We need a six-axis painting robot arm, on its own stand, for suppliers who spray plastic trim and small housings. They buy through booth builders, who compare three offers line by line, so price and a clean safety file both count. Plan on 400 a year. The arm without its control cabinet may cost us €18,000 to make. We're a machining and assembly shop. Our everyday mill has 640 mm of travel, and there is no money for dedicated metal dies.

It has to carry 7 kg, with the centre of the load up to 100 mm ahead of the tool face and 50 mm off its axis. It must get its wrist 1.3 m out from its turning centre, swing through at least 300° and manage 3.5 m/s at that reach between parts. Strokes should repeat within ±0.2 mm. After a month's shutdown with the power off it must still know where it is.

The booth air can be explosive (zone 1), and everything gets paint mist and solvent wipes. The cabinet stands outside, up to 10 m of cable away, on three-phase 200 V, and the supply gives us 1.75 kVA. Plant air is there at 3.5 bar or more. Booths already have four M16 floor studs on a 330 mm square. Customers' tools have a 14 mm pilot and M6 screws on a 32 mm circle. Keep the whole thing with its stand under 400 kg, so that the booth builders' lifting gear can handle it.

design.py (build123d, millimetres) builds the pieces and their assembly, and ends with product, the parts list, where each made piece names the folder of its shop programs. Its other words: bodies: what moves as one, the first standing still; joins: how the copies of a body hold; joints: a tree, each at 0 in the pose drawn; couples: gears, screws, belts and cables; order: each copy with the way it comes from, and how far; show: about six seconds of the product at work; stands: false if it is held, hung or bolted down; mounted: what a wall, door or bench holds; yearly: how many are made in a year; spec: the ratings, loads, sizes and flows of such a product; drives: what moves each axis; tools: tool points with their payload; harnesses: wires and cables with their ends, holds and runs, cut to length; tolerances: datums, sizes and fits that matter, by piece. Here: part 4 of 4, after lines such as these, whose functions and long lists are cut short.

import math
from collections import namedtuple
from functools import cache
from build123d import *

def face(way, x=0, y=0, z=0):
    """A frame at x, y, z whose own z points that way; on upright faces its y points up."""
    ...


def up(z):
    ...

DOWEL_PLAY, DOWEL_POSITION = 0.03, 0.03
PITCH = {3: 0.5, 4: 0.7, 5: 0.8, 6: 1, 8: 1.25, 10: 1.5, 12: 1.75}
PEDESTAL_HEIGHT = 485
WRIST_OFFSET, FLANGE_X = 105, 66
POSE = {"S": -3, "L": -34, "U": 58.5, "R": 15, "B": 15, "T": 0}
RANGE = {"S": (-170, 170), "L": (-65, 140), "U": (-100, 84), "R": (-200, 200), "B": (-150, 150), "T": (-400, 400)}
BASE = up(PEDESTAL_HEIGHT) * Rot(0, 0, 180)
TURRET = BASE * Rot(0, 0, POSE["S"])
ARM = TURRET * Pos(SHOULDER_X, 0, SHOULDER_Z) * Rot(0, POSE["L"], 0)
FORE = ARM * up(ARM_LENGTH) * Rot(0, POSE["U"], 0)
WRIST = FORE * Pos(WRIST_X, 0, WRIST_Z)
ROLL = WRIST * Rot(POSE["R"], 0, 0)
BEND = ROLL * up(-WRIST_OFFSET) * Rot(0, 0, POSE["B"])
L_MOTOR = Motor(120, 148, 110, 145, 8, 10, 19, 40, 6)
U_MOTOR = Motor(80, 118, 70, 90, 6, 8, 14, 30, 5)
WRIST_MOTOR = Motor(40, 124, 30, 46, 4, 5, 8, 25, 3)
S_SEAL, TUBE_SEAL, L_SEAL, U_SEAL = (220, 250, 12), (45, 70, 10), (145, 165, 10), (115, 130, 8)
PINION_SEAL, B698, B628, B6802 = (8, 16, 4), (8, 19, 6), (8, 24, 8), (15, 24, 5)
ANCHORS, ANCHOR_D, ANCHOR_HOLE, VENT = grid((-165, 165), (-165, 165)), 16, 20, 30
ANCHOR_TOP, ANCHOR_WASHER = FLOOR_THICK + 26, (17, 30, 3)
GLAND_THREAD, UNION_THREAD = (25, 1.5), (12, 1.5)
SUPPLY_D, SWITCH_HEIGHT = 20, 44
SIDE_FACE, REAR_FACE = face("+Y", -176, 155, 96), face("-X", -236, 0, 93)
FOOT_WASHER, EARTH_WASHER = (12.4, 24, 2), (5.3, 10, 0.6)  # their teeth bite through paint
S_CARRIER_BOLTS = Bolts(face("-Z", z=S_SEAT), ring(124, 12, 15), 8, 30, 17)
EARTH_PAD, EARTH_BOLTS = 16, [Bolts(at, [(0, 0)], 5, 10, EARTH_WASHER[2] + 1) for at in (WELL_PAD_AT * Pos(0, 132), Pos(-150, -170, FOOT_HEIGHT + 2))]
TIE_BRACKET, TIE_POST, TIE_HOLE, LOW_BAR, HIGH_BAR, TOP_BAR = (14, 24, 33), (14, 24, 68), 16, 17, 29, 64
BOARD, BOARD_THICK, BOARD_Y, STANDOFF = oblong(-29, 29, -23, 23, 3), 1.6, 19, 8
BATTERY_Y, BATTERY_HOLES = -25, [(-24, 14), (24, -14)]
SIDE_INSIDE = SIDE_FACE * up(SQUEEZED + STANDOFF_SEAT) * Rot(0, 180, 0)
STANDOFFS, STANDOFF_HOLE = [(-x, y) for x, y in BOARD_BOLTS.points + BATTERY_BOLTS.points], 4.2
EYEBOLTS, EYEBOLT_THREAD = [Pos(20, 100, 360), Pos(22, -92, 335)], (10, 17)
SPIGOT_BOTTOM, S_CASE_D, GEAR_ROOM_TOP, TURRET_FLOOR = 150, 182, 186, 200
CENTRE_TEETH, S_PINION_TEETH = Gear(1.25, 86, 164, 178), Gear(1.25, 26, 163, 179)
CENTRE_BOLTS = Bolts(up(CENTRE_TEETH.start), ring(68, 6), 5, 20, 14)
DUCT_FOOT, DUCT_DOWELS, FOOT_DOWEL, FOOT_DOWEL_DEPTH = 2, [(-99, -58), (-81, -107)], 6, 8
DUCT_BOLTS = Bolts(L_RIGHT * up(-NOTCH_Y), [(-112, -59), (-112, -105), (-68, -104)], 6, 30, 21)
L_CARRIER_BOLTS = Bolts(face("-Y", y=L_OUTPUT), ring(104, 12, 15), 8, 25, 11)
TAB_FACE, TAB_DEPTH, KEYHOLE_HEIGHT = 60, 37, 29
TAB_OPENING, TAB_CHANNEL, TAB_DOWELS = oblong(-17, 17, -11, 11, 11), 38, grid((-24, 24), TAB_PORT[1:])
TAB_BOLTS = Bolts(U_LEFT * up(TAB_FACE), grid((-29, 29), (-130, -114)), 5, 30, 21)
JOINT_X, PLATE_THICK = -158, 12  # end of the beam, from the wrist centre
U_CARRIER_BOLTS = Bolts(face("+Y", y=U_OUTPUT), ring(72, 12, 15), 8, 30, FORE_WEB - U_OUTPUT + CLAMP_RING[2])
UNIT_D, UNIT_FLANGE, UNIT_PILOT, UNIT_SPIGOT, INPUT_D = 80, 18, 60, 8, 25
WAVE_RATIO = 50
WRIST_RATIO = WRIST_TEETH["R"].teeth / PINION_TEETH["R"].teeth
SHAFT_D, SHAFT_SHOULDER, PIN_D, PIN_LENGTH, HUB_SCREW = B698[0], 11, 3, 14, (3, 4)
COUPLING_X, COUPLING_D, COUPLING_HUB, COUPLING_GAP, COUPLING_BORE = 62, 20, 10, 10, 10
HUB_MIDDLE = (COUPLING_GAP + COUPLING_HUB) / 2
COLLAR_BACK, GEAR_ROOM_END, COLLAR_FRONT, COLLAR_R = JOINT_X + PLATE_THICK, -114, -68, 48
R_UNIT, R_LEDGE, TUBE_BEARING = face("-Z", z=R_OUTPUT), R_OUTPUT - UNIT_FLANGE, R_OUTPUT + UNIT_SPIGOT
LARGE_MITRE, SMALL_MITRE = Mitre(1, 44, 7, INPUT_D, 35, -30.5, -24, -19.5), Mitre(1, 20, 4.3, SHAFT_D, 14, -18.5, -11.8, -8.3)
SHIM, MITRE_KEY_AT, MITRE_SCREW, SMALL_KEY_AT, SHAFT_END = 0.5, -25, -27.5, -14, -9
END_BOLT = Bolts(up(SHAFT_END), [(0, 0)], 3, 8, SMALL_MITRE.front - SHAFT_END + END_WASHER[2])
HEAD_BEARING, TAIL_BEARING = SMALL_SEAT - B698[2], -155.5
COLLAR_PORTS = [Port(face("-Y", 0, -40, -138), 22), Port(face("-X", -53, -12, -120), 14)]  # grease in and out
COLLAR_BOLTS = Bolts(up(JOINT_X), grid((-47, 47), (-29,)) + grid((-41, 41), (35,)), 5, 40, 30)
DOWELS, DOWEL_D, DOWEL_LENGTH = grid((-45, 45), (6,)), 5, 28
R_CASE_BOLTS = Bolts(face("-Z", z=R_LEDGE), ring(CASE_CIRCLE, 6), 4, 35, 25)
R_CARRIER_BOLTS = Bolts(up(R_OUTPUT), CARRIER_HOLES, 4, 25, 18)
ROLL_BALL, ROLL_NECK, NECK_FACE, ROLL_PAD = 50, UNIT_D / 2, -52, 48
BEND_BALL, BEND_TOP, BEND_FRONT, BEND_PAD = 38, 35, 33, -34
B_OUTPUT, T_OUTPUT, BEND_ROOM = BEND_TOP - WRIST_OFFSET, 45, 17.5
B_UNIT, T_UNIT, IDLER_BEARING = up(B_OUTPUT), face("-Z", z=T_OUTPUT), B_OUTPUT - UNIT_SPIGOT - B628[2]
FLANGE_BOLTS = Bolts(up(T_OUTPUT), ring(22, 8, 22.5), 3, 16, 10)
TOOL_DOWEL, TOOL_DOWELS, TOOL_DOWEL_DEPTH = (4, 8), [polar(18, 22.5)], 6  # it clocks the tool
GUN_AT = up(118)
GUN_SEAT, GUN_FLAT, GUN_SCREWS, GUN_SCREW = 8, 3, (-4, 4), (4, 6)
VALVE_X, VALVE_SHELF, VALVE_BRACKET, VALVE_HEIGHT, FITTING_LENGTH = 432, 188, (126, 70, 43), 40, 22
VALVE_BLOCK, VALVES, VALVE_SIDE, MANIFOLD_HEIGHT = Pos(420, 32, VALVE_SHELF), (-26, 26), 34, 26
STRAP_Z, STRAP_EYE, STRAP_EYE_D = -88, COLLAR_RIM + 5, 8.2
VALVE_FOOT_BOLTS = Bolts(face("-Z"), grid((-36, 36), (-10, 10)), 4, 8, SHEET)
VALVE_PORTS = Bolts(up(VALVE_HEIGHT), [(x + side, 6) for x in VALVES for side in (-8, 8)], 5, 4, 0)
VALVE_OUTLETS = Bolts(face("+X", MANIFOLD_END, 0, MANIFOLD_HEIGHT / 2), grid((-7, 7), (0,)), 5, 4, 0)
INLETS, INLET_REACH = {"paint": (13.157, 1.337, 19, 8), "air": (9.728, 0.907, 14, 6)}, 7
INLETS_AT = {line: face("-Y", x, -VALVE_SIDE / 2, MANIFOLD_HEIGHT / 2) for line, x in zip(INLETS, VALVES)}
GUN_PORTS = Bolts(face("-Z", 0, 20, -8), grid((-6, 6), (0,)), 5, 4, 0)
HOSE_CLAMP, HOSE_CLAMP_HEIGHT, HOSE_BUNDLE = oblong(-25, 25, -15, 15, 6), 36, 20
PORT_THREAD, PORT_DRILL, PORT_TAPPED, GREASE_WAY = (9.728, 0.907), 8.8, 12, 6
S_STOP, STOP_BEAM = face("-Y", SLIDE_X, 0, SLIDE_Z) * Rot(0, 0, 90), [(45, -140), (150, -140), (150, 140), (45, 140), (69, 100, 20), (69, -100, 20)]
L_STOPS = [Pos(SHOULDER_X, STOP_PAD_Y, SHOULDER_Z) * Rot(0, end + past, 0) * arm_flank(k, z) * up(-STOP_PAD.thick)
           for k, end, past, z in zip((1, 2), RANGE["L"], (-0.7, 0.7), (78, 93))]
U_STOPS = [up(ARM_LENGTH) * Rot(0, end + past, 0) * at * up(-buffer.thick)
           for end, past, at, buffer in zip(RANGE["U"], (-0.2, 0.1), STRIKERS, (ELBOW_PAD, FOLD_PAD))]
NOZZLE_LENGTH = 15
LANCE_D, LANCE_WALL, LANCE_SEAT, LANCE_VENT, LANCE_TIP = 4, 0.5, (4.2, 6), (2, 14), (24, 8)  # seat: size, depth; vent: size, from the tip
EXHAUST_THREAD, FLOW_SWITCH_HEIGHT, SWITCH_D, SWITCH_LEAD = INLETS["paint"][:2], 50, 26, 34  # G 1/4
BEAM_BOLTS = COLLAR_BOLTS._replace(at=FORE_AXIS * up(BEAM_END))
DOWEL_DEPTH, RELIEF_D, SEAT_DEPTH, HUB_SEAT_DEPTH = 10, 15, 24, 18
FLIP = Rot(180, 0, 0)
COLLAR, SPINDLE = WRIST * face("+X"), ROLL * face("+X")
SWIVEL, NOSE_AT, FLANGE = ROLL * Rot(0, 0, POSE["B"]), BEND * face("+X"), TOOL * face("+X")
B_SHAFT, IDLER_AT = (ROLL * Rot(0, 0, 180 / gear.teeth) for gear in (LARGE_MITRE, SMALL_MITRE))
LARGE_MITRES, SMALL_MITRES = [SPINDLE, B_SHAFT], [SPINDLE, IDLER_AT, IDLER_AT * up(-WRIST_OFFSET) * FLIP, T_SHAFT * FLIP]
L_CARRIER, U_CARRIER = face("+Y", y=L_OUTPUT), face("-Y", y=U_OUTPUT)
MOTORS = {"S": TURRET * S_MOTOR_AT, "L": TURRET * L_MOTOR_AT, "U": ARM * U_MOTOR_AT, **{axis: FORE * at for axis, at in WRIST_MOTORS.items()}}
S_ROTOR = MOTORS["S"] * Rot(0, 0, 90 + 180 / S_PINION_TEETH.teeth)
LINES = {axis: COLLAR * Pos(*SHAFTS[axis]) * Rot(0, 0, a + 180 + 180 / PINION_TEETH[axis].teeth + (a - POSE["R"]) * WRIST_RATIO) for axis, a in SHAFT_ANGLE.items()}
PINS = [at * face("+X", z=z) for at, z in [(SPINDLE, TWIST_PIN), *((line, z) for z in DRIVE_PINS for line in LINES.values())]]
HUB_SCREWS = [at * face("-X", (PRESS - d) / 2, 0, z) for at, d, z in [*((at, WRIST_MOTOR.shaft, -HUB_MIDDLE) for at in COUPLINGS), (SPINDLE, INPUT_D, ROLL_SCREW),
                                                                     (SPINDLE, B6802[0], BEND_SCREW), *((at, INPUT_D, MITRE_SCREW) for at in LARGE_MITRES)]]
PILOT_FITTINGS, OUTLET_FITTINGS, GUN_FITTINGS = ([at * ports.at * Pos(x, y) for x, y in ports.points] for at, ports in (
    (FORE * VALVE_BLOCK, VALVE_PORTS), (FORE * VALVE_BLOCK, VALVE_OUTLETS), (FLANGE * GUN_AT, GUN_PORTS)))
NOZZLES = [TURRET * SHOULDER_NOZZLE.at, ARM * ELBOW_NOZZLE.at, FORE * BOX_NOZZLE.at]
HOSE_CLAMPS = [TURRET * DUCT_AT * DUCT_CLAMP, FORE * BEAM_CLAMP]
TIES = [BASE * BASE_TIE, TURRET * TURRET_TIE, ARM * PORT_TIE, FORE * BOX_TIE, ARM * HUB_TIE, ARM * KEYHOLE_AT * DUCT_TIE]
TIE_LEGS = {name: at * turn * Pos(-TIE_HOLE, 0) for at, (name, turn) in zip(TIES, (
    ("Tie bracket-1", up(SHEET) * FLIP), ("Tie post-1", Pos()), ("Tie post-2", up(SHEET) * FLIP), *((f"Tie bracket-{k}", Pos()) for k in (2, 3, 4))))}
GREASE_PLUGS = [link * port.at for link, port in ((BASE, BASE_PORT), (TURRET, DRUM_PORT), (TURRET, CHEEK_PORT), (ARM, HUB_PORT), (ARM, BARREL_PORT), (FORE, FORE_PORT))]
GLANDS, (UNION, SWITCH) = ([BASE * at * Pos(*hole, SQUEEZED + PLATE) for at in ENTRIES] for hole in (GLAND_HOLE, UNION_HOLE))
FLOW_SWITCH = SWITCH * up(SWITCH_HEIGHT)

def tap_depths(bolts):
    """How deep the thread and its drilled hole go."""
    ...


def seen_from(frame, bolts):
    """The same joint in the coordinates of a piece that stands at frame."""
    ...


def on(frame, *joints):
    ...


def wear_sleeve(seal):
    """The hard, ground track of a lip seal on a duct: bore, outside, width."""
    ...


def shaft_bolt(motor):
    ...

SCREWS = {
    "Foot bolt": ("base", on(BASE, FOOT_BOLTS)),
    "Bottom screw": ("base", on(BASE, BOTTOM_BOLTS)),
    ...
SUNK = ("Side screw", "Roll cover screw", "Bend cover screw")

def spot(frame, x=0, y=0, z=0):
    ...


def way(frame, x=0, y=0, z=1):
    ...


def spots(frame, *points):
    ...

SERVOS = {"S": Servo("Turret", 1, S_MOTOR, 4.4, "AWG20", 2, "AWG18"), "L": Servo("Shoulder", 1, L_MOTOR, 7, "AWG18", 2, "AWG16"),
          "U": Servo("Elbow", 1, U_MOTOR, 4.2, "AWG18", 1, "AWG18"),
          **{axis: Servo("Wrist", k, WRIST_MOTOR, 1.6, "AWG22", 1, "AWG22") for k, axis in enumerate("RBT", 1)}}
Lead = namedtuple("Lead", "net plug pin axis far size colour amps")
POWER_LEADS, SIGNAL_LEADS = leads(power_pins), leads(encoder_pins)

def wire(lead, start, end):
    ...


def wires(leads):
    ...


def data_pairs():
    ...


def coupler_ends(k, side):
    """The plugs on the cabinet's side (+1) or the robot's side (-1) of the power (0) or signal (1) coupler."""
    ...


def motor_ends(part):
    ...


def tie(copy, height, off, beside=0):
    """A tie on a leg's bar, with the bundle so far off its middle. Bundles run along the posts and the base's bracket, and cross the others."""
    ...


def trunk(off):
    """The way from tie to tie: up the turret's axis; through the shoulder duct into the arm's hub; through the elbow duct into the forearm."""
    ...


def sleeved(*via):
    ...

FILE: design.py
def arm_runs(off, cut, to_turret_motor, to_elbow_motor, to_bend_motor):
    """The runs from the base to the six motors; cut gives each one's free length, by the place where it ends."""
    path = trunk(off)
    loose = [["base", "main"], ["base", "wrist"], ["turret", *spots(TURRET, *to_turret_motor), "S"], ["fork", "arm"], ["fork", "port"],
             ["port", *spots(ARM, *to_elbow_motor), "U"], ["box", "R"],
             ["box", *spots(FORE, (12 - off, 56, 146), (12 - off, 26, 138), (12 - off, 0, 134), *to_bend_motor), "B"], ["box", "T"]]
    covered = [["base", *path["S"], "turret"], ["turret", *path["turret"], *path["L"], "hub"], ["hub", "fork"], ["arm", *path["duct"], "duct"], ["duct", *path["U"], "box"],
               ["turret", *spots(TURRET, (2 - off, 26, 286), (14 - off, 48 + off, 280), (42, 64 + off, 266), (70, 88, 268 + off), (74, 124, 270 + off), (104, 150, 292)), "L"]]
    return [[start, cut[rest[-1]], *rest] for start, *rest in loose] + [sleeved(start, cut[rest[-1]], *rest) for start, *rest in covered]


def fork(off):
    return {"at": spot(ARM, off, -26, 455), "along": way(ARM), "body": "arm"}


def supply(name, k, kind, leads, length, outside, **tail):
    """A cable from the cabinet: its jacket ends just inside the gland, and its cores go round the shelf to the coupler.

    It comes off the robot with its entry plate; its plugs are reached through the rear window.
    """
    gland, side = GLANDS[k], (1, -1)[k]
    cores = [[lead.net, str(n), str(n), f"{lead.colour} {lead.size}", lead.amps] for n, lead in enumerate(leads, 1)]
    return {"name": name, "after": "Earth screw-1",
            "ends": {"cabinet": {"by": "open", "at": spot(BASE, *outside[-1]), "out": way(BASE, -0.2, 1, 0)},
                     "jacket": {"by": "strip", "at": spot(gland, 0, 0, -14), "along": way(BASE)},
                     **{plug: {**end, "fitted_in_place": True} for plug, end in coupler_ends(k, 1).items()}},
            "holds": {"gland": {"by": f"Cable gland-{k + 1}", "at": spot(gland, 0, 0, 13), "along": way(BASE)}},
            "runs": [["cabinet", length, *spots(BASE, *outside[-2::-1]), "gland", 28, "jacket"],
                     {"via": ["jacket", 175, *spots(BASE, (-200, 66 * side, 52), (-202, 76 * side, 100), (-197, 60 * side, 134)), "main"], **tail},
                     {"via": ["jacket", 200, *spots(BASE, (-184, 64 * side, 54), (-180, 72 * side, 105), (-178, 44 * side, 141)), "wrist"], **tail}],
            "cables": [{"kind": kind, "d": SUPPLY_D, "from": "cabinet", "to": "jacket", "cores": cores}],
            "wires": [wire(lead, f"jacket.{n}", f"{lead.plug}.{lead.pin}") for n, lead in enumerate(leads, 1)]}


def earth_end(k, *out):
    at = BASE * EARTH_BOLTS[k - 1].at
    return {"on": f"Earth screw-{k}", "by": "ring M5", "at": spot(at, z=EARTH_WASHER[2]), "out": way(BASE, *out), "row": way(at)}


def hose_end(copy, frame, *at):
    return {"on": copy, "by": "fitting", "at": spot(frame, *at), "out": way(frame)}


def hose_clamp(k):
    return {"by": f"Hose clamp-{k}", "at": spot(HOSE_CLAMPS[k - 1], z=HOSE_CLAMP_HEIGHT / 2), "along": way(HOSE_CLAMPS[k - 1], 0, 1, 0)}


def floor_end(x, y):
    return {"by": "open", "at": spot(BASE, x, y, 11 - PEDESTAL_HEIGHT), "out": way(BASE, -0.2, 1, 0)}


def switch_cable(name, copy, at, net, length, floor, *points):
    lead = {"on": copy, "by": "lead", "at": spot(at, 0, SWITCH_D / 2, SWITCH_LEAD), "out": way(at, 0, 1, 0)}
    return {"name": name, "ends": {"floor": floor_end(*floor), "switch": lead}, "runs": [["floor", length, *spots(BASE, *points), "switch"]],
            "cables": [{"kind": "light blue 2x0.5 screened cable", "d": 5, "from": "floor", "to": "switch",
                        "cores": [[f"{net}{k}", str(k), str(k), colour, 0.01] for k, colour in ((1, "brown"), (2, "blue"))]}]}


EARTH = Lead("PE", "earth", 1, "", 0, "AWG14", "green-yellow", 0)
POWER_CABLE = supply("Power cable", 0, "grey 43-core motor cable 600 V", POWER_LEADS + [EARTH], 668, [(-228, 28, -165), (-248, -8, -270), (-238, -80, -385), (-210, -300, -474)])
POWER_CABLE["ends"]["earth"] = earth_end(1, 0, 1, 0)
POWER_CABLE["runs"].append(["jacket", 215, *spots(BASE, (-168, 80, 56), (-160, 95, 110)), "earth"])
SIGNAL_CORES = [lead._replace(size="AWG20") if lead.far <= 2 else lead for lead in SIGNAL_LEADS]
SIGNAL_CABLE = supply("Signal cable", 1, "grey 30-core encoder cable, twisted pairs, each screened", SIGNAL_CORES, 668,
                      [(-215, -52, -190), (-226, -90, -300), (-212, -165, -405), (-196, -360, -474)], cover="twisted")
POWER_CUT = {"main": 100, "wrist": 90, "turret": 335, "S": 125, "L": 255, "hub": 412, "fork": 405, "port": 75, "U": 150, "arm": 70, "duct": 224, "box": 182, "R": 80, "B": 132, "T": 65}
SIGNAL_CUT = {"main": 100, "wrist": 90, "turret": 332, "S": 70, "L": 295, "hub": 405, "fork": 405, "port": 75, "U": 92, "arm": 70, "duct": 226, "box": 168, "R": 105, "B": 175, "T": 108}
BATTERY_AT, AIR_PATH = BASE * SIDE_INSIDE * Pos(0, BATTERY_Y, STANDOFF), trunk(0)
HARNESSES = [
    {"name": "Power harness", "after": "Purge nozzle-3", "ends": {**coupler_ends(0, -1), **motor_ends("stator")},
     "holds": {"base": tie("Tie bracket-1", HIGH_BAR, -7, -6.5), "turret": tie("Tie post-1", TOP_BAR, -7, 6), "hub": tie("Tie bracket-3", HIGH_BAR, 5.4), "fork": fork(5),
               "arm": tie("Tie post-2", TOP_BAR, -4.8, 4), "port": tie("Tie post-2", LOW_BAR, -3.6, 3),
               "duct": tie("Tie bracket-4", LOW_BAR, -4.6), "box": tie("Tie bracket-2", LOW_BAR, -4.6)},
     "runs": arm_runs(5, POWER_CUT, [(-10, -6, 278), (-10, -16, 252), (-16, -2, 228)], [(5, -74, 511), (14, -86, 530), (28, -76, 556), (30, -56, 566), (16, -52, 568)],
                      [(3, -16, 137)]),
     "wires": wires(POWER_LEADS)},
    {"name": "Signal harness", "after": "Purge nozzle-3", "ends": {**coupler_ends(1, -1), **motor_ends("encoder"), "board": {"board": "Battery board-1", "ref": "J3"}},
     "holds": {"base": tie("Tie bracket-1", HIGH_BAR, -6.6, 6), "turret": tie("Tie post-1", TOP_BAR, -6.6, -5.6), "hub": tie("Tie bracket-3", HIGH_BAR, -5.6), "fork": fork(-5),
               "arm": tie("Tie post-2", TOP_BAR, -5, -4), "port": tie("Tie post-2", LOW_BAR, -3.4, -3),
               "duct": tie("Tie bracket-4", LOW_BAR, 5), "box": tie("Tie bracket-2", LOW_BAR, 5)},
     "runs": arm_runs(-5, SIGNAL_CUT, [], [(-3, -72, 512), (-5, -83, 532), (-7, -90, 560)], [(10, -28, 137), (-12, -36, 138)])
     + [{"via": ["board", 240, *spots(BASE, (-165, 104, 108), (-145, 84, 60), (-152, 36, 38), (-150, 2, 42)), "base"], "cover": "ties"}],
     "wires": wires(lead for lead in SIGNAL_LEADS if lead.far <= 2)
     + [[net, f"board.{2 * n + k}", f"{axis}.{5 + k}", f"AWG26 PTFE flex {colour}", 0.001] for n, axis in enumerate(SERVOS)
        for k, net, colour in ((1, f"BAT_{axis}", "orange"), (2, "GND", "grey"))],
     "cables": data_pairs()},
    {"name": "Battery lead", "after": "Battery-1",
     "ends": {"pack": {"on": "Battery-1", "by": "lead", "at": spot(BATTERY_AT, -10, 0, 19), "out": way(BATTERY_AT)}, "board": {"board": "Battery board-1", "ref": "J1"}},
     "runs": [["pack", 60, spot(BATTERY_AT, -10, 15, 34), "board"]],
     "wires": [["PACK", "pack.1", "board.1", "AWG26 red", 0.001], ["GND", "pack.2", "board.2", "AWG26 black", 0.001]]},
    {"name": "Purge pipe", "after": "Purge nozzle-3",
     "ends": {"in": hose_end("Air union-1", UNION * face("-Z", z=-14)),
              "y1": {"by": "splice", "at": spot(TURRET, 36, 6, 240), "along": way(TURRET, 0.5, 0, -0.9), "body": "turret"},
              "y2": {"by": "splice", "at": spot(ARM, -20, -33, 470), "along": way(ARM), "body": "arm"},
              **{room: hose_end(f"Purge nozzle-{k}", NOZZLES[k - 1], 0, 0, NOZZLE_LENGTH) for k, room in enumerate(("shoulder", "elbow", "box"), 1)}},
     "holds": {"turret": tie("Tie post-1", TOP_BAR, 3.2), "hub": tie("Tie bracket-3", LOW_BAR, -3.2), "arm": tie("Tie post-2", TOP_BAR, -2.4, -9.6),
               "duct": tie("Tie bracket-4", HIGH_BAR, 3.2), "plate": tie("Tie bracket-2", HIGH_BAR, 3.2)},
     "runs": [["in", 480, *spots(BASE, (-170, 88, 52), (-100, 90, 50), (-40, 56, 48)), *AIR_PATH["S"][2:], spot(TURRET, 14, 14, 230), "turret",
               85, spot(TURRET, 12, 16, 284), "y1", 345, *AIR_PATH["L"], "hub", 420, "y2",
               65, "arm", 234, *trunk(-11)["duct"], "duct", 197, *AIR_PATH["U"], "plate", 51, spot(FORE, -8, 66, 150), "box"],
              ["y1", 220, *spots(TURRET, (62, 40, 240), (68, 88, 260), (68, 130, 262), (90, 156, 256)), "shoulder"],
              ["y2", 130, *spots(ARM, (-20, -60, 501), (-20, -98, 516)), "elbow"]],
     "cables": [{"kind": "PU air hose", "d": 4, "from": start, "to": end}
                for start, end in (("in", "y1"), ("y1", "shoulder"), ("y1", "y2"), ("y2", "elbow"), ("y2", "box"))]},
    POWER_CABLE, SIGNAL_CABLE,
    switch_cable("Switch cable", "Pressure switch-1", SWITCH, "PURGE", 665, (-216, -400), (-228, -220, -430), (-222, -140, -300), (-196, -134, -80)),
    switch_cable("Flow cable", "Flow switch-1", FLOW_SWITCH, "FLOW", 630, (-230, -400), (-240, -210, -430), (-234, -126, -300), (-198, -122, -120)),
    {"name": "Earth lead", "ends": {"floor": floor_end(-130, -430), "foot": earth_end(2, 0, -1, 0)},
     "runs": [["floor", 680, *spots(BASE, (-145, -290, -440), (-150, -240, -250), (-150, -232, -10)), "foot"]],
     "wires": [["PE", "floor.1", "foot.1", "6 mm2 green-yellow"]]},
    {"name": "Purge supply", "ends": {"floor": floor_end(-236, -290), "union": hose_end("Air union-1", UNION, 0, 0, FITTING_LENGTH)},
     "runs": [["floor", 686, *spots(BASE, (-266, -70, -410), (-262, 34, -290), (-215, 72, -150)), "union"]],
     "cables": [{"kind": "blue PU hose", "d": 8, "from": "floor", "to": "union"}]},
    # Outside: paint, air and pilot air come up from the floor, arch round the turret, loop under the shoulder and rise through
    # the guide to the valves. This loop and the gun's hold the slack for the axes' whole ranges, and so are wider
    {"name": "Feed hoses",
     "ends": {"floor": floor_end(-165, -430),
              **{line: hose_end(f"{line.title()} fitting-1", FORE * VALVE_BLOCK * at, 0, 0, FITTING_LENGTH) for line, at in INLETS_AT.items()},
              **{f"pilot{k}": hose_end(f"Push fitting-{k}", at, 0, 0, FITTING_LENGTH) for k, at in enumerate(PILOT_FITTINGS, 1)}},
     "holds": {"turret": hose_clamp(1), "forearm": hose_clamp(2)},
     "runs": [{"via": ["floor", 1355, *spots(BASE, (-180, -330, -466), (-219, -255, -400), (-232, -230, -200), (-266, -228, -20), (-272, -215, 114), (-236, -200, 243),
                                             (-165, -180, 355), (-55, -160, 410), (45, -150, 395)), "turret",
                       1280, *spots(TURRET, (170, -146, 250), (250, -155, 175), (355, -160, 205), (375, -155, 315), (300, -135, 425), (180, -105, 490)),
                       *spots(ARM, (22, -84, 230), (20, -82, 290), (75, -78, 375), (165, -75, 425)), "forearm"], "cover": "white ties"},
              ["forearm", 185, *spots(FORE, (338, -76, 172), (386, -50, 201)), "paint"], ["forearm", 220, *spots(FORE, (355, -76, 165), (434, -48, 200)), "air"],
              *[["forearm", length, *spots(FORE, (345, -66, 200), (365, -16, 262)), spot(at, -8, -8, 48), f"pilot{k}"]
                for k, (at, length) in enumerate(zip(PILOT_FITTINGS, (240, 252, 268, 282)), 1)]],
     "cables": [{"kind": "white PTFE hose", "d": 12, "from": "floor", "to": "paint"}, {"kind": "blue PU hose", "d": 8, "from": "floor", "to": "air"},
                *[{"kind": "light blue PU hose", "d": 4, "from": "floor", "to": f"pilot{k}"} for k in range(1, len(PILOT_FITTINGS) + 1)]]},
    # From the manifold's two outlets, down beside the wrist and round in a loop to the gun.
    {"name": "Gun tubes",
     "ends": {name: hose_end(f"Push fitting-{k}", at, 0, 0, FITTING_LENGTH)
              for k, (name, at) in enumerate(zip(("valve1", "valve2", "gun1", "gun2"), OUTLET_FITTINGS + GUN_FITTINGS), len(PILOT_FITTINGS) + 1)},
     "holds": {"strap": {"by": "Tube strap-1", "at": spot(COLLAR, STRAP_EYE, 0, STRAP_Z), "along": way(FORE)},
               "gun": {"tie": "Spray gun-1", "at": spot(FLANGE * GUN_AT, 15.2, 12, 10), "along": way(FLANGE, 0, 1, 0)}},
     "runs": [*[[f"valve{k}", 140, *spots(WRIST, (-140, 46, 70), (-102, 60, 44)), "strap"] for k in (1, 2)],
              *[["gun", 140, *spots(FLANGE * GUN_AT, (12, 52, 0), (6, 58, -30), (0, 40, -48)), f"gun{k}"] for k in (1, 2)],
              {"via": ["strap", 605, spot(WRIST, -78, 72, -59), *spots(BEND, (-46, 64, -38), (-9, 50, -98), (41, 40, -126), (88, 35, -115), (122, 26, -70)), "gun"],
               "cover": "white ties"}],
     "cables": [{"kind": f"light blue {stuff} hose", "d": 4, "from": f"valve{k}", "to": f"gun{k}"} for k, stuff in enumerate(("PTFE", "conductive PU"), 1)]},
]


# ======== Product

BLUE, BLACK, STEEL, ZINC = "#1a56ad paint", "black paint", "steel", "zinc steel"


def made(material, finish, *names):
    return {name: {"folder": name.lower().replace(" ", "_"), "material": material, "finish": finish} for name in names}


def bought(name, finish, grams, *threads, material="steel"):
    return {"bought": name, "finish": finish, "material": material, "grams": grams, **({"threads": list(threads)} if threads else {})}


def thread(male, d, pitch, z0, z1, at=Pos()):
    return {"male": male, "d": d, "pitch": pitch, "from": spot(at, 0, 0, z0), "to": spot(at, 0, 0, z1)}


def threads_of(bolts):
    return [thread(False, bolts.size, PITCH[bolts.size], 0, -tap_depths(bolts)[0], bolts.at * Pos(x, y)) for x, y in bolts.points]


def servo(joint, rating, grams, *shaft_threads):
    name = f"AC servo motor {rating}, with 24 V holding brake and absolute encoder"
    return {f"{joint} stator": bought(name, BLACK, round(0.55 * grams)), f"{joint} rotor": bought(name, STEEL, round(0.2 * grams), *shaft_threads),
            f"{joint} brake": bought(name, "blackened steel", round(0.2 * grams)), f"{joint} encoder": bought(name, "black plastic", round(0.05 * grams))}


def reducer(joint, name, grams, case=(), carrier=(), input_shaft=(), outside=STEEL):
    return {f"{joint} reducer {part}": bought(name, outside if part == "case" else STEEL, g, *threads)
            for part, g, threads in zip(("case", "carrier", "input"), grams, (case, carrier, input_shaft))}


def seal(size, grams):
    return bought("FKM rotary lip seal {} x {} x {}".format(*size), "brown rubber", grams, material="rubber FKM")


def numbers(name, *which):
    return [f"{name}-{k}" for k in which]


def every(name, count=0):
    return numbers(name, *range(1, 1 + (count or sum(len(b.points) for b in SCREWS[name][1]))))


def firsts(*names):
    return [f"{name}-1" for name in names]


def motor_case(joint, k=1):
    return [f"{joint} {part}-{k}" for part in ("stator", "brake", "encoder")]


def mitre_set(k):
    return [f"{name}-{k}" for name in ("Small shim", "Small key", "Small mitre", "End washer", "End screw")]


PIECES = {
    **made("mild steel S235", "light grey paint", "Floor plate"),
    **made("mild steel S235", BLACK, "Column", "Top plate", "Upper gusset", "Lower gusset"),
    **made("cast iron", BLUE, "Base"),
    **made("ductile iron", BLUE, "Turret", "Shoulder duct", "Lower arm", "Elbow duct"),
    **made("aluminium A356", BLUE, "Turret cover", "Shoulder dome", "Elbow dome", "Forearm", "Rear cover", "Collar", "Roll body", "Bend body"),
    **made("mild steel S235", BLUE, "Bottom cover", "Entry plate", "Entry blank", "Side cover"),
    **made("steel DC01", ZINC, "Tie bracket", "Tie post", "Coupler bracket"),
    **made("steel DC01", "white paint", "Valve bracket"),
    **made("aluminium 6061-T6", BLUE, "Roll cover", "Bend cover", "Bearing plate", "Roll hub", "Nose", "Round cap"),
    **made("aluminium 6061-T6", "aluminium", "Motor plate"),
    **made("steel C45", "blackened steel", "Shoulder motor plate", "Drive shaft", "Gun holder", "End washer"),
    **made("steel C45", BLUE, "Buffer cap"),
    **made("steel C45", STEEL, "Cable tube", "Tube spacer"),
    **made("wear steel 450 HB", "blackened steel", "Clamp ring"),
    **made("case-hardening steel 16MnCr5", STEEL, "Centre gear", "Turret pinion", "Roll gear", "Bend gear", "Twist gear", "Roll pinion", "Bend pinion", "Twist pinion"),
    **made("alloy steel 42CrMo4", STEEL, "Bend tube", "Idler shaft", "Twist shaft", "Stop dog", "Stop pin", "Stop slide"),
    **made("alloy steel 42CrMo4", BLUE, "Tool flange"),
    **made("TPU", "black plastic", "Stop pad", "Elbow pad", "Fold pad", "Turret buffer"),
    **made("PA12", "white plastic", "Shoulder liner", "Elbow liner"),
    **made("stainless steel 304", STEEL, "Purge lance"),
    **made("rubber FKM", "black rubber", "Bottom gasket", "Entry gasket", "Blank gasket", "Side gasket", "Turret gasket", "Shoulder gasket",
           "Cap gasket", "Elbow gasket", "Rear gasket", "Roll gasket", "Bend gasket"),
    **made("FR4", "green plastic", "Battery board"),
    **servo("Turret", "200 V 750 W 2.39 N m 4.4 A 4500 rpm, oil-sealed shaft", 2800),
    **servo("Shoulder", "200 V 1500 W 4.77 N m 7 A 4500 rpm, oil-sealed shaft", 8100, *threads_of(shaft_bolt(L_MOTOR))),
    **servo("Elbow", "200 V 600 W 1.91 N m 4.2 A 4500 rpm, oil-sealed shaft", 2600, *threads_of(shaft_bolt(U_MOTOR))),
    **servo("Wrist", "200 V 150 W 0.477 N m 1.6 A 6000 rpm", 800),
    **reducer("Turret", "hollow two-stage cycloidal reducer 32.54:1, 490 N m, with main bearings", (6600, 6400, 1600),
              carrier=threads_of(S_CARRIER_BOLTS), input_shaft=threads_of(CENTRE_BOLTS)),
    **reducer("Shoulder", "two-stage cycloidal reducer 125:1, 495 N m, with main bearings and input gear", (3900, 6000, 160),
              carrier=threads_of(seen_from(L_CARRIER, L_CARRIER_BOLTS))),
    **reducer("Elbow", "two-stage cycloidal reducer 126:1, 245 N m, with main bearings and input gear", (1800, 2100, 90),
              carrier=threads_of(seen_from(U_CARRIER, U_CARRIER_BOLTS))),
    **reducer("Wrist", f"hollow strain wave reducer {WAVE_RATIO}:1, 34 N m mean, 44 N m peak, with crossed roller bearing and FKM seals", (480, 290, 140),
              case=threads_of(seen_from(R_UNIT, R_CASE_BOLTS)), carrier=threads_of(seen_from(R_UNIT, R_CARRIER_BOLTS)), outside=BLUE),
    **reducer("Flange", f"strain wave reducer {WAVE_RATIO}:1, 11 N m mean, 23 N m peak, with input shaft, crossed roller bearing and FKM seals", (260, 110, 50),
              carrier=threads_of(seen_from(T_UNIT, FLANGE_BOLTS)), input_shaft=threads_of(*on(up(T_OUTPUT), END_BOLT)), outside=BLUE),
    **{name: bought(f"straight mitre gear, module {gear.module}, {gear.teeth} teeth, bore {gear.bore} with keyway, hardened, lapped in pairs", STEEL, grams, *threads)
       for name, gear, grams, threads in (("Large mitre", LARGE_MITRE, 58, [thread(False, 3, 0.5, INPUT_D / 2, LARGE_MITRE.hub / 2, face("-X", z=MITRE_SCREW))]),
                                          ("Small mitre", SMALL_MITRE, 11, []))},
    "Large shim": bought("shim ring DIN 988 25 x 35 x 0.5", STEEL, 1.8), "Small shim": bought("shim ring 8 x 11 x 0.5", STEEL, 0.2),
    **{f"Bearing {size} {part}": {"bought": f"BEARING {size}"} for size in (698, 628, 6802) for part in ("inner", "outer")},
    "Motor hub": bought("jaw coupling hub, 20 across, bore 8 with keyway", "aluminium", 9,
                        thread(False, 3, 0.5, WRIST_MOTOR.shaft / 2, COUPLING_D / 2, face("-X", z=HUB_MIDDLE)), material="aluminium"),
    "Shaft hub": bought("jaw coupling hub, 20 across, bore 10 with pin hole", "aluminium", 8, material="aluminium"),
    "Spider": bought("spider for a 20 mm jaw coupling, 98 Shore A, 5 N m", "red plastic", 2, material="TPU"),
    "Turret seal": seal(S_SEAL, 90), "Tube seal": seal(TUBE_SEAL, 20), "Shoulder seal": seal(L_SEAL, 45), "Elbow seal": seal(U_SEAL, 25),
    "Pinion seal": seal(PINION_SEAL, 1),
    **{f"{joint} wear sleeve": bought("shaft wear sleeve, hard stainless, plunge-ground, {:g} x {} x {}".format(*wear_sleeve(size)), STEEL, grams, material="stainless steel")
       for joint, size, grams in (("Shoulder", L_SEAL, 15), ("Elbow", U_SEAL, 10))},
    "Hub key": bought("parallel key DIN 6885 A 3 x 3 x 10", STEEL, 0.7), "Small key": bought("parallel key DIN 6885 A 2 x 2 x 6", STEEL, 0.2),
    "Wave spring": {**bought("wave spring washer for a 19 mm bearing, 15.5 x 18.7 x 0.2, free height 1.9, 25 N at 1", STEEL, 0.14, material="spring steel"), "flexible": True},
    "Cross pin": bought(f"coiled spring pin ISO 8748 {PIN_D} x {PIN_LENGTH}", STEEL, 0.5, material="spring steel"),
    "Dowel": {"bought": f"ISO2338 {DOWEL_D}x{DOWEL_LENGTH}"}, "Duct dowel": {"bought": "ISO2338 6x14"}, "Tool dowel": {"bought": "ISO2338 {}x{}".format(*TOOL_DOWEL)},
    "Foot washer": bought("toothed contact washer M12", "blackened steel", 5), "Earth washer": bought("toothed washer DIN 6798 A 5.3", ZINC, 0.3),
    "Pinion set screw": {"bought": "ISO4026 M5x6"}, "Hub set screw": {"bought": "ISO4026 M{}x{}".format(*HUB_SCREW)}, "Gun set screw": {"bought": "ISO4026 M{}x{}".format(*GUN_SCREW)},
    "Collar plug": {"bought": "ISO4026 M6x6"}, "Web plug": {"bought": "ISO4026 M8x10"},
    "Tie screw": {"bought": "ISO4762 M5x8"}, "End screw": {"bought": f"ISO4762 M{END_BOLT.size}x{END_BOLT.length}"},
    "Standoff": {"bought": f"STANDOFF M3x{STANDOFF}"},  # the broaching kind: its knurl, which bites into the seat, is drawn plain

    **{name: {"bought": f"{'ISO10642' if name in SUNK else 'ISO4762'} M{b.size}x{b.length}"} for name, (_, (b, *_)) in SCREWS.items()},
    # Only what stands above the floor is drawn of the anchors
    "Anchor": bought("bonded anchor stud M16", ZINC, 70, thread(True, ANCHOR_D, 2, ANCHOR_TOP, 0)),
    "Anchor washer": {"bought": "ISO7089 M16"}, "Anchor nut": {"bought": "ISO4032 M16"},
    "Eyebolt": bought("eyebolt DIN 580 M10, 230 kg", BLUE, 90, thread(True, EYEBOLT_THREAD[0], PITCH[EYEBOLT_THREAD[0]], 0, -EYEBOLT_THREAD[1])),
    "Cable gland": bought("Ex cable gland M25 x 1.5", "nickel", 110, thread(True, *GLAND_THREAD, 0, -8), material="brass"),
    "Air union": bought("bulkhead air union M12 x 1.5", "nickel", 35, thread(True, *UNION_THREAD, 0, -14), material="brass"),
    "Grease plug": bought("hexagon socket plug R 1/8", "blackened steel", 3.4, thread(True, *PORT_THREAD, 0, -7)),
    "Wrist grease plug": bought("hexagon grease plug M5", "blackened steel", 2.4, thread(True, 5, 0.8, 0, -5)),
    "Pressure switch": bought("purge pressure switch 24 V, Ex ia, with 0.2 bar exhaust valve and lead", "grey plastic", 60, thread(True, *UNION_THREAD, 0, -8),
                              thread(False, *EXHAUST_THREAD, 0, -INLET_REACH - 3, up(SWITCH_HEIGHT)), material="aluminium"),
    "Flow switch": bought("air flow switch G 1/4, 24 V, Ex ia, closes at 45 L/min, with lead", "grey plastic", 60, thread(True, *EXHAUST_THREAD, 0, -INLET_REACH),
                          material="aluminium"),
    "Power coupler": bought("panel coupler, two Mini-Fit 2x12 sockets each side, 600 V 13 A", "white plastic", 35, material="PA6"),
    "Signal coupler": bought("panel coupler, two Micro-Fit 2x8 sockets each side", "black plastic", 30, material="PA6"),
    "Battery": bought("certified intrinsically safe lithium battery pack, Ex ia, 3.6 V 2 Ah, in a holder, with lead", "purple plastic", 32, material="ABS"),
    "Valve block": bought("paint valve and air valve on one manifold, each air-piloted, spring-closed and with a regulator", "white plastic", 260,
                          *threads_of(VALVE_FOOT_BOLTS), *threads_of(VALVE_PORTS), *threads_of(VALVE_OUTLETS),
                          *(thread(False, *INLETS[line][:2], 0, -INLET_REACH - 3, at) for line, at in INLETS_AT.items()), material="aluminium"),
    "Paint fitting": bought("tube fitting G 1/4 for 12 mm tube", "nickel", 32, thread(True, *INLETS["paint"][:2], 0, -INLET_REACH), material="stainless steel"),
    "Air fitting": bought("push fitting G 1/8 for 8 mm tube", "nickel", 16, thread(True, *INLETS["air"][:2], 0, -INLET_REACH), material="brass"),
    "Hose clamp": bought("pipe clamp DIN 3015-1, group 3, 20 mm", "black plastic", 30, material="PA6"),
    "Hose guide": bought("pipe clamp DIN 3015-1, group 5, 42 mm, smooth bore", "black plastic", 65, material="PA6"),
    "Purge nozzle": bought("push-in purge nozzle M5 for 4 mm tube, with a 0.7 mm orifice in its side and one in its stem", "brass", 9, thread(True, 5, 0.8, 0, -5), material="brass"),
    "Push fitting": bought("push fitting M5 for 4 mm tube", "#58a8e8 plastic", 5, thread(True, 5, 0.8, 0, -4), material="brass"),
    "Tube strap": bought("cable tie 4.8 x 450 with a tube saddle", "white plastic", 2.6, material="PA6"),
    "Spray gun": bought("miniature automatic spray gun, needle opened by the spray air", "dark grey paint", 110, *threads_of(GUN_PORTS),
                        *(thread(False, 4, 0.7, 4, 9, face("-Y", z=z)) for z in GUN_SCREWS), material="stainless steel"),
}

BODIES = {
    "base": [],
    "turret": firsts("Turret", "Turret reducer case", "Cable tube", "Turret gasket", "Turret cover", "Shoulder reducer case", "Shoulder motor plate", "Shoulder gasket",
                     "Shoulder dome", "Shoulder duct", "Shoulder wear sleeve", "Shoulder liner", "Stop dog", "Tie post", "Hose clamp", "Purge nozzle")
    + every("Stop pad", 2) + motor_case("Turret") + motor_case("Shoulder") + every("Eyebolt", 2) + every("Duct dowel", 2) + numbers("Grease plug", 2, 3) + ["Tie screw-2"],
    "arm": firsts("Lower arm", "Shoulder reducer carrier", "Cap gasket", "Round cap", "Elbow reducer case", "Elbow gasket", "Elbow dome", "Elbow duct",
                  "Elbow wear sleeve", "Elbow liner", "Elbow pad", "Fold pad", "Hose guide") + numbers("Tie bracket", 3, 4) + numbers("Tie screw", 5, 6)
    + motor_case("Elbow") + every("Shoulder seal", 2) + numbers("Grease plug", 4, 5) + numbers("Duct dowel", 3, 4) + ["Tie post-2", "Tie screw-3", "Purge nozzle-2"],
    "forearm": firsts("Forearm", "Elbow reducer carrier", "Clamp ring", "Rear gasket", "Rear cover", "Motor plate", "Collar", "Bearing plate", "Wrist reducer case",
                      "Valve bracket", "Valve block", "Paint fitting", "Air fitting", "Tube strap", "Purge lance") + every("Wave spring", 3)
    + [name for k in (1, 2, 3) for name in motor_case("Wrist", k)] + every("Elbow seal", 2) + every("Dowel", 2) + every("Pinion seal", 3) + every("Collar plug", 2)
    + every("Bearing 698 outer", 7) + every("Web plug", 3) + every("Push fitting", 6) + ["Grease plug-6", "Tie bracket-2", "Tie screw-4", "Hose clamp-2", "Purge nozzle-3"],
    "roll": firsts("Roll body", "Roll hub", "Wrist reducer carrier", "Bearing 6802 outer", "Roll gasket", "Roll cover", "Wrist grease plug") + ["Wrist reducer case-2"],
    "bend": firsts("Bend body", "Nose", "Flange reducer case", "Bearing 628 outer", "Bend gasket", "Bend cover") + ["Wrist reducer carrier-2"],
    "flange": firsts("Tool flange", "Flange reducer carrier", "Gun holder", "Spray gun", "Tool dowel") + every("Gun set screw", 2) + numbers("Push fitting", 7, 8),
    "centre gear": firsts("Centre gear", "Turret reducer input"),
    "turret rotor": firsts("Turret rotor", "Turret pinion", "Pinion set screw"),
    "shoulder rotor": firsts("Shoulder rotor", "Shoulder reducer input"),
    "elbow rotor": firsts("Elbow rotor", "Elbow reducer input"),
    "R input": firsts("Wrist reducer input", "Roll gear") + ["Hub key-3", "Hub set screw-4"],
    "B input": ["Wrist reducer input-2", "Large mitre-2", "Large shim-2", "Hub key-4", "Hub set screw-7", "Bearing 698 outer-9"],
    "T input": ["Flange reducer input-1"] + mitre_set(4),
    "bend tube": firsts("Bend tube", "Tube spacer", "Bend gear", "Large mitre", "Large shim") + every("Hub key", 2) + every("Bearing 6802 inner", 2)
    + numbers("Hub set screw", 5, 6) + ["Bearing 698 outer-8"],
    "twist shaft": firsts("Twist shaft", "Twist gear", "Cross pin") + mitre_set(1) + numbers("Bearing 698 inner", 7, 8) + ["Bearing 6802 outer-2"],
    "idler": ["Idler shaft-1", "Bearing 698 inner-9", "Bearing 628 inner-1"] + mitre_set(2) + mitre_set(3),
}
WRIST_AXES = {1: ("R", "Roll"), 2: ("B", "Bend"), 3: ("T", "Twist")}
for k, (axis, word) in WRIST_AXES.items():
    BODIES[f"{axis} line"] = ([f"{word} pinion-1"] + [f"{name}-{k}" for name in ("Drive shaft", "Shaft hub", "Spider", "Motor hub", "Hub set screw", "Wrist rotor")]
                              + numbers("Bearing 698 inner", k, k + 3) + numbers("Cross pin", k + 1, k + 4))
for name, (body, _) in SCREWS.items():
    BODIES[body] += every(name)


def hinge(name, parent, body, frame):
    joint = {"name": name, "type": "hinge", "on": parent, "moves": body, "at": spot(frame), "axis": way(frame)}
    return {**joint, "range": [end - POSE[name] for end in RANGE[name]]} if name in RANGE else joint


def spins(body, parent, frame):
    return hinge(body, parent, body, frame)


def couple(follows, drive, ratio, between, **more):
    return {"follows": follows, "drive": drive, "ratio": ratio, "between": between, **more}


JOINTS = [
    hinge("S", "base", "turret", TURRET * up(SPIGOT_BOTTOM)), hinge("L", "turret", "arm", ARM * face("+Y")), hinge("U", "arm", "forearm", FORE * face("+Y")),
    hinge("R", "forearm", "roll", COLLAR), hinge("B", "roll", "bend", ROLL), hinge("T", "bend", "flange", NOSE_AT),
    spins("centre gear", "turret", TURRET * up(SPIGOT_BOTTOM)), spins("turret rotor", "turret", MOTORS["S"]),
    spins("shoulder rotor", "turret", MOTORS["L"]), spins("elbow rotor", "arm", MOTORS["U"] * FLIP),
    spins("R input", "forearm", COLLAR * up(R_LEDGE)), spins("B input", "roll", ROLL * up(NECK_FACE)), spins("T input", "bend", NOSE_AT * up(BEND_FRONT)),
    spins("bend tube", "roll", COLLAR * up(TUBE_BEARING)), spins("twist shaft", "forearm", COLLAR * up(TAIL_BEARING)), spins("idler", "bend", ROLL * up(IDLER_BEARING)),
    *[spins(f"{axis} line", "forearm", line * up(COLLAR_BACK)) for axis, line in LINES.items()],
]
# The wrist is a differential. Seen from the forearm, the bend tube turns by 50 B + R, and the twist shaft by R - B - 50 T;
# the controller adds these turns to motors B and T. A couple has one drive, and so lists the main term only
COUPLES = [
    couple("centre gear", "S", -32.54, firsts("Turret reducer input", "Turret reducer case"), unit=True),
    couple("turret rotor", "centre gear", -CENTRE_TEETH.teeth / S_PINION_TEETH.teeth, firsts("Turret pinion", "Centre gear")),
    couple("shoulder rotor", "L", 125, firsts("Shoulder reducer input", "Shoulder reducer carrier"), unit=True),
    couple("elbow rotor", "U", 126, firsts("Elbow reducer input", "Elbow reducer carrier"), unit=True),
    couple("R input", "R", -WAVE_RATIO, firsts("Wrist reducer input", "Wrist reducer carrier"), unit=True),
    couple("B input", "B", -WAVE_RATIO, ["Wrist reducer input-2", "Wrist reducer carrier-2"], unit=True),
    couple("T input", "T", -WAVE_RATIO, firsts("Flange reducer input", "Flange reducer carrier"), unit=True),
    couple("bend tube", "B input", -1, numbers("Large mitre", 1, 2)),
    couple("idler", "T input", -1, numbers("Small mitre", 3, 4)),
    couple("twist shaft", "idler", -1, numbers("Small mitre", 1, 2)),
    couple("R line", "R input", -WRIST_RATIO, firsts("Roll pinion", "Roll gear")),
    couple("B line", "bend tube", -WRIST_RATIO, firsts("Bend pinion", "Bend gear")),
    couple("T line", "twist shaft", -WRIST_RATIO, firsts("Twist pinion", "Twist gear")),
]


def drive(joint, motor, k, rated, peak, speed, **more):
    return {"joint": joint, "by": [f"{motor} stator-{k}", f"{motor} rotor-{k}"], "rated": rated, "peak": peak, "speed": speed, "brake": True, **more}


# Motor torque x ratio x 0.8, or 0.7 in the wrist; the controller holds L and the wrist to what their reducers bear.
# Motor T turns with R as well as with B
DRIVES = [
    drive("S", "Turret", 1, 205, 615, 180), drive("L", "Shoulder", 1, 475, 1230, 180), drive("U", "Elbow", 1, 190, 575, 180),
    drive("R", "Wrist", 1, 22, 44, 360), drive("B", "Wrist", 2, 22, 44, 400, **{"with": "R"}), drive("T", "Wrist", 3, 11, 23, 500, **{"with": "B"}),
]


def put(copies, side=None, travel=60):
    """A step of the assembly: the copies come from where the z of the frame "side" points."""
    step = {"put": [copies] if isinstance(copies, str) else copies}
    return {**step, "from": way(side), "travel": travel} if side else step


def screwed(name, travel=40):
    bolts = SCREWS[name][1][0]
    return put(every(name), bolts.at, bolts.length + travel)


def group(name, steps, side, travel):
    return [{"group": name, "steps": steps}, put(f"@{name}", side, travel)]


def closed(gasket, lid, screw, travel=60):
    side = SCREWS[screw][1][0].at
    return [put(gasket, side, travel), put(lid, side, travel), screwed(screw, travel)]


def duct(joint, side, travel, *steps):
    return group(f"{joint} duct", [put(f"{joint} duct-1"), put(f"{joint} wear sleeve-1", side * FLIP, 20), *steps], side, travel)


def tied(k):
    return [put(list(TIE_LEGS)[k - 1], TIES[k - 1], 100), put(f"Tie screw-{k}", TIES[k - 1], 100)]


def bearing(name, side, *which):
    return [put([f"{name} inner-{k}", f"{name} outer-{k}"], side, 120) for k in which or (1,)]


def whole_motor(joint, k=1):
    return motor_case(joint, k) + [f"{joint} rotor-{k}"]


def reducer_body(joint, k=1):
    return [f"{joint} reducer case-{k}", f"{joint} reducer carrier-{k}"]


def whole_reducer(joint, k=1):
    return put(reducer_body(joint, k) + [f"{joint} reducer input-{k}"])


def pin(k):
    return put(f"Cross pin-{k}", PINS[k - 1], 20)


def locked(k):
    return put(f"Hub set screw-{k}", HUB_SCREWS[k - 1], 8)


def small_mitre(k):
    at = SMALL_MITRES[k - 1]
    return [put(copy, at * face("+X"), 4) if "key" in copy else put(copy, at, 30) for copy in mitre_set(k)]


def padded(copy, screw, k, at):
    return [put(copy, at, 30), put(numbers(screw, 2 * k - 1, 2 * k), at, 40)]


def pinion(k, word):
    """Its bearings are pushed on at the bench, by their inner rings."""
    return {"group": f"pinion {k}", "steps": [put(f"{word} pinion-1"), *bearing("Bearing 698", COLLAR, k), *bearing("Bearing 698", BEHIND, k + 3)]}


def wrist_motor(k):
    """With the wrist on, each motor goes in from behind; its shaft's jaws are seen through the pilot hole and turned to suit."""
    steps = [put(whole_motor("Wrist", k)), put(f"Motor hub-{k}", COLLAR), locked(k), put(f"Spider-{k}", COLLAR)]
    return [*group(f"wrist motor {k}", steps, BEHIND, 170), put(numbers("Wrist motor screw", 2 * k - 1, 2 * k), BEHIND, 140)]


def geared_motor(joint, axis):
    steps = [put(whole_motor(joint)), put(f"{joint} reducer input-1", MOTORS[axis] * FLIP), screwed(f"{joint} shaft screw")]
    return [*group(f"{joint} motor", steps, MOTORS[axis], 120), screwed(f"{joint} motor screw", 150)]


BELOW, BEHIND, UNDER_WRIST = BASE * FLIP, COLLAR * FLIP, ROLL * FLIP
LEFT, RIGHT = TURRET * face("+Y"), TURRET * face("-Y")
IDLER_STEPS = [put("Idler shaft-1"), *bearing("Bearing 698", ROLL, 9), *bearing("Bearing 628", UNDER_WRIST), *small_mitre(3)]
BEND_CARTRIDGE = [
    whole_reducer("Wrist", 2), *group("idler", IDLER_STEPS, UNDER_WRIST, 80), *small_mitre(2),
    put("Large shim-2", ROLL), put("Hub key-4", B_SHAFT * face("+X"), 5), put("Large mitre-2", ROLL), locked(7),
]
BEND_TUBE_STEPS = [
    put("Bend tube-1"), *group("twist shaft", [put("Twist shaft-1"), *bearing("Bearing 698", COLLAR, 8), *small_mitre(1)], COLLAR, 150),
    put("Large shim-1", COLLAR), put("Hub key-2", SPINDLE * face("+X"), 5), put("Large mitre-1", COLLAR), locked(6),
]
ROLL_CARTRIDGE = [
    whole_reducer("Wrist"), *group("roll hub", [put("Roll hub-1"), *bearing("Bearing 6802", BEHIND)], COLLAR, 20), screwed("Roll carrier screw"),
    *group("bend tube", BEND_TUBE_STEPS, COLLAR, 130), put("Hub key-3", SPINDLE * face("+X"), 5), put("Roll gear-1", BEHIND), locked(4),
    put("Tube spacer-1", BEHIND, 110), put("Hub key-1", SPINDLE * face("+X"), 5), put("Bend gear-1", BEHIND), locked(5),
    *bearing("Bearing 6802", BEHIND, 2), put("Twist gear-1", BEHIND), pin(1),
]
FLANGE_CARTRIDGE = [whole_reducer("Flange"), *small_mitre(4)]
COLLAR_STEPS = [put("Collar-1"), put(every("Wave spring", 3), BEHIND), put(every("Dowel", 2), BEHIND)]
BEARING_PLATE_STEPS = [put("Bearing plate-1"), put(every("Pinion seal", 3), COLLAR), *bearing("Bearing 698", COLLAR, 7)]
WRIST_STEPS = [
    put("Roll body-1"), *group("bend cartridge", BEND_CARTRIDGE, UNDER_WRIST, 60), screwed("Bend case screw"),
    *group("roll cartridge", ROLL_CARTRIDGE, BEHIND, 60), screwed("Roll screw"), *group("collar", COLLAR_STEPS, BEHIND, 120), screwed("Roll case screw"),
    *[step for k, (_, word) in WRIST_AXES.items() for step in (pinion(k, word), put(f"@pinion {k}", BEHIND, 80))],
    *group("bearing plate", BEARING_PLATE_STEPS, BEHIND, 50), screwed("Bearing plate screw"),
    *[put(f"Collar plug-{k}", COLLAR * port.at, 15) for k, port in enumerate(COLLAR_PORTS, 1)],
    *[step for k in WRIST_AXES for step in (*group(f"drive shaft {k}", [put(f"Drive shaft-{k}"), put(f"Shaft hub-{k}", BEHIND), pin(k + 1)], BEHIND, 30), pin(k + 4))],
]
TURRET_STEPS = [
    put("Turret-1"), put(every("Duct dowel", 2), RIGHT), put("Shoulder liner-1", RIGHT),
    *[step for k, at in enumerate(L_STOPS, 1) for step in padded(f"Stop pad-{k}", "Stop pad screw", k, TURRET * at)],
    *group("turret reducer", [whole_reducer("Turret"), put("Centre gear-1", BASE), screwed("Centre gear screw")], BELOW, 60),
    screwed("Turret case screw"), put("Stop dog-1", BELOW), screwed("Dog screw"), put("Cable tube-1", BASE, 230), *tied(2),
    *group("turret motor", [put(whole_motor("Turret")), put("Turret pinion-1", BELOW), put("Pinion set screw-1", S_ROTOR * face("-X"), 10)], BASE, 150),
    screwed("Turret motor screw", 150),
]
PEDESTAL_STEPS = [put("Floor plate-1"), put("Column-1", BASE), put(every("Lower gusset", 4), BASE), put(every("Upper gusset", 4), BASE), put("Top plate-1", BASE)]
ARM_STEPS = [
    put("Lower arm-1"), put(numbers("Duct dowel", 3, 4), LEFT), put("Elbow liner-1", LEFT), put("Shoulder seal-1", LEFT), *tied(5), put("Shoulder seal-2", RIGHT),
    *padded("Elbow pad-1", "Elbow pad screw", 1, ARM * U_STOPS[0]), *padded("Fold pad-1", "Elbow pad screw", 2, ARM * U_STOPS[1]),
]
SHELF_STEPS = [put("Coupler bracket-1"), put(firsts("Power coupler", "Signal coupler"), BASE, 30), screwed("Coupler screw")]
ROBOT_STEPS = [
    put("Base-1"), *[put(copy, BASE * S_STOP, 290) for copy in ("Turret buffer-1", "Stop slide-1", "Turret buffer-2", "Buffer cap-1")], screwed("Buffer cap screw"),
    put("Stop pin-1", BASE, 150), *tied(1), *group("shelf", SHELF_STEPS, BASE * REAR_FACE, 110), screwed("Bracket screw", 100),
    put("Tube seal-1", BASE, 120), put("Turret seal-1", BASE),
    *group("turret", TURRET_STEPS, BASE, 120), screwed("Turret carrier screw", 70),
    put(reducer_body("Shoulder"), LEFT, 100), put("Shoulder motor plate-1", LEFT), screwed("Shoulder case screw"), *geared_motor("Shoulder", "L"),
    *group("lower arm", ARM_STEPS, RIGHT, 50), screwed("Shoulder carrier screw", 80), *tied(3),
    put(reducer_body("Elbow"), LEFT, 100), screwed("Elbow case screw"), *geared_motor("Elbow", "U"),
    *group("forearm", [put("Forearm-1"), put(every("Web plug", 3), LEFT), put("Grease plug-6", GREASE_PLUGS[-1], 15),
                       put("Elbow seal-1", RIGHT), put("Elbow seal-2", LEFT)], LEFT, 60),
    put("Clamp ring-1", LEFT), screwed("Elbow carrier screw", 50),
    {"put": ["Purge lance-1"], "path": [[length * v for v in way(FORE, *heading)] for length, heading in ((14, (1, 0, 0)), (42, (0, -4, -1)), (470, (1, 0, 0)))]},
    put("Motor plate-1", BEHIND), screwed("Motor plate screw"), *group("wrist", WRIST_STEPS, COLLAR, 450),
    *[{"put": [f"Collar screw-{k}"], "path": [[76 * v for v in way(COLLAR)], [30 * v for v in way(COLLAR, x, y, 0)]]} for k, (x, y) in enumerate(COLLAR_BOLTS.points, 1)],
    put("Bend body-1", UNDER_WRIST), screwed("Bend screw", 70), *group("flange cartridge", FLANGE_CARTRIDGE, FLANGE, 40), put("Nose-1", FLANGE), screwed("Nose screw"),
    put("Tool flange-1", FLANGE), screwed("Flange screw"), *[step for k in WRIST_AXES for step in wrist_motor(k)], *tied(4),
    *[put(f"Purge nozzle-{k}", at) for k, at in enumerate(NOZZLES, 1)],
    *duct("Shoulder", RIGHT, 80), screwed("Shoulder duct screw"), *duct("Elbow", LEFT, 60, *tied(6)), screwed("Elbow duct screw", 60),
    *closed("Roll gasket-1", "Roll cover-1", "Roll cover screw", 20), put("Wrist grease plug-1", ROLL * face("+Y"), 10),
    *closed("Bend gasket-1", "Bend cover-1", "Bend cover screw", 20),
    *[put(f"Grease plug-{k}", at, 15) for k, at in enumerate(GREASE_PLUGS[:-1], 1)],
    *closed("Bottom gasket-1", "Bottom cover-1", "Bottom screw"),
    *group("side cover", [put("Side cover-1"), put(every("Standoff", len(STANDOFFS)), BASE * SIDE_INSIDE), put("Side gasket-1", BASE * SIDE_INSIDE),
                          put(firsts("Battery board", "Battery"), BASE * SIDE_INSIDE), screwed("Board screw")], BASE * SIDE_FACE, 50), screwed("Side screw"),
    *closed("Turret gasket-1", "Turret cover-1", "Turret cover screw", 58), put(every("Eyebolt", 2), BASE, 20),
    *closed("Shoulder gasket-1", "Shoulder dome-1", "Shoulder dome screw", 160),
    *closed("Cap gasket-1", "Round cap-1", "Cap screw"),
    *closed("Elbow gasket-1", "Elbow dome-1", "Elbow dome screw", 100),
    *closed("Rear gasket-1", "Rear cover-1", "Rear cover screw", 105),
]
ORDER = [
    put(every("Anchor", 4)), *group("pedestal", PEDESTAL_STEPS, BASE, 60),
    *[{"put": [f"Anchor {part}-{k}"], "path": [[0, 0, 30], [-x, -y, 0]]} for part in ("washer", "nut") for k, (x, y) in enumerate(ANCHORS, 1)],
    *group("robot", ROBOT_STEPS, BASE, 80), put(every("Foot washer", 4), BASE, 10), screwed("Foot bolt"),
    # The robot travels on its flat feet; the entry plates come with the cabinet's cables, through the top plate's notches.
    *[step for k, copy in enumerate(firsts("Air union", "Pressure switch"), 1)
      for step in group(f"entry {k}", [put(f"Entry plate-{k}"), put(f"Entry gasket-{k}", BASE), put([f"Cable gland-{k}", copy], BELOW)], BELOW, 70)],
    screwed("Entry screw"), put("Flow switch-1", BELOW, 20),
    *[put(f"Earth {part}-{k}", BASE * bolts.at, 110) for k, bolts in enumerate(EARTH_BOLTS, 1) for part in ("washer", "screw")],
    *closed("Blank gasket-1", "Entry blank-1", "Blank screw"),
    *group("valves", [put("Valve bracket-1"), put("Valve block-1", FORE), screwed("Valve screw"), put(every("Push fitting", 4), FORE),
                      put(numbers("Push fitting", 5, 6), COLLAR), put(firsts("Paint fitting", "Air fitting"), RIGHT)], LEFT, 90),
    screwed("Valve bracket screw"), {"put": ["Tube strap-1"], "in_place": "tied"},
    put(every("Hose clamp", 2) + ["Hose guide-1"], RIGHT), screwed("Duct clamp screw"), screwed("Guide screw"), screwed("Beam clamp screw"),
    *group("gun holder", [put("Gun holder-1"), put("Tool dowel-1", FLANGE * FLIP, 20)], FLANGE, 20), screwed("Holder screw"),
    *group("gun", [put("Spray gun-1"), put(numbers("Push fitting", 7, 8), FLANGE * FLIP)], FLANGE, 60), put(every("Gun set screw", 2), FLANGE * face("-Y"), 10),
]

JOINS = [
    ["Tube strap-1", "Collar-1", "tie"],  # a ratchet tie
    ["Shoulder liner-1", "Turret-1", "glue"], ["Elbow liner-1", "Lower arm-1", "glue"], ["Purge lance-1", "Forearm-1", "glue"],
    # Fillet welds of 6 mm
    *[["Column-1", plate, "weld"] for plate in firsts("Floor plate", "Top plate")],
    *[[gusset, other, "weld"] for gusset in every("Upper gusset", 4) for other in firsts("Column", "Top plate")],
    *[[gusset, other, "weld"] for gusset in every("Lower gusset", 4) for other in firsts("Column", "Floor plate")],
    # Lip seals, wear sleeves and spring pins are drawn as fitted, without the few tenths by which they grip
    *[[copy, seat, "press"] for seat, copies in {
        "Base-1": firsts("Turret seal", "Tube seal"), "Side cover-1": every("Standoff", len(STANDOFFS)), "Turret-1": ["Cable tube-1"] + every("Duct dowel", 2),
        "Lower arm-1": every("Shoulder seal", 2) + numbers("Duct dowel", 3, 4), "Forearm-1": every("Elbow seal", 2),
        **{f"{joint} duct-1": [f"{joint} wear sleeve-1"] for joint in ("Shoulder", "Elbow")},
        "Collar-1": every("Dowel", 2), "Bearing plate-1": ["Bearing 698 outer-7"] + every("Pinion seal", 3),
        "Stop slide-1": ["Stop pin-1"], "Gun holder-1": ["Tool dowel-1"], "Twist shaft-1": ["Cross pin-1"],
        **{f"Drive shaft-{k}": numbers("Cross pin", k + 1, k + 4) for k in WRIST_AXES},
    }.items() for copy in copies],
]


def dowel_holes(at, points):
    """A pair of them, reamed in one set-up; the frame lies at their upper end."""
    return {"features": [{"at": spot(at, x, y, -FOOT_DOWEL_DEPTH / 2), "size": "H7", "position": DOWEL_POSITION} for x, y in points]}


TOLERANCES = {
    "Turret": dowel_holes(DUCT_BOLTS.at, DUCT_DOWELS), "Shoulder duct": dowel_holes(up(FOOT_DOWEL_DEPTH - DUCT_FOOT), DUCT_DOWELS),
    "Lower arm": dowel_holes(TAB_BOLTS.at, TAB_DOWELS), "Elbow duct": dowel_holes(up(FOOT_DOWEL_DEPTH - TAB_DEPTH), TAB_DOWELS),
    "Forearm": dowel_holes(BEAM_BOLTS.at, DOWELS), "Bearing plate": dowel_holes(up(COLLAR_BACK), DOWELS), "Collar": dowel_holes(up(COLLAR_BACK + DOWEL_DEPTH), DOWELS),
}

product = {
    "name": "Six-axis painting robot",
    "yearly": 400,
    "pieces": PIECES,
    "bodies": BODIES,
    "joins": JOINS,
    "joints": JOINTS,
    "couples": COUPLES,
    "drives": DRIVES,
    "tools": [{"on": "Tool flange-1", "at": spot(FLANGE, 0, 0, FLANGE_X), "payload_kg": 7}],
    "harnesses": HARNESSES,
    "tolerances": TOLERANCES,
    "order": ORDER,
    "show": [
        {"move": {"S": -30, "L": 45, "U": -55, "R": -22, "B": 15, "T": 0}, "seconds": 1.3},
        {"move": {"S": 36, "L": 45, "U": -55, "R": -22, "B": -60, "T": 0}, "seconds": 1.1},
        {"move": {"S": 36, "L": 102, "U": -75, "R": 30, "B": -60, "T": -50}, "seconds": 0.9},
        {"move": {"S": -30, "L": 102, "U": -75, "R": -75, "B": 15, "T": 50}, "seconds": 1.1},
        {"move": {"S": 0, "L": 0, "U": 0, "R": 0, "B": 0, "T": 0}, "seconds": 1.6},
    ],
    "stands": False,
    "mounted": ["Floor plate-1"] + every("Anchor", 4),
    "spec": {"grams": 338000, "volts": 200, "watts": 1750,
             "flows": [{"of": "air", "bar": 0.3, "in": spot(at, 0, -10, 10), "out": spot(SWITCH, 10, 0, -36)}
                       for at in (*NOZZLES, COLLAR * Pos(*LANCE_TIP, JOINT_X - 20))]},
}
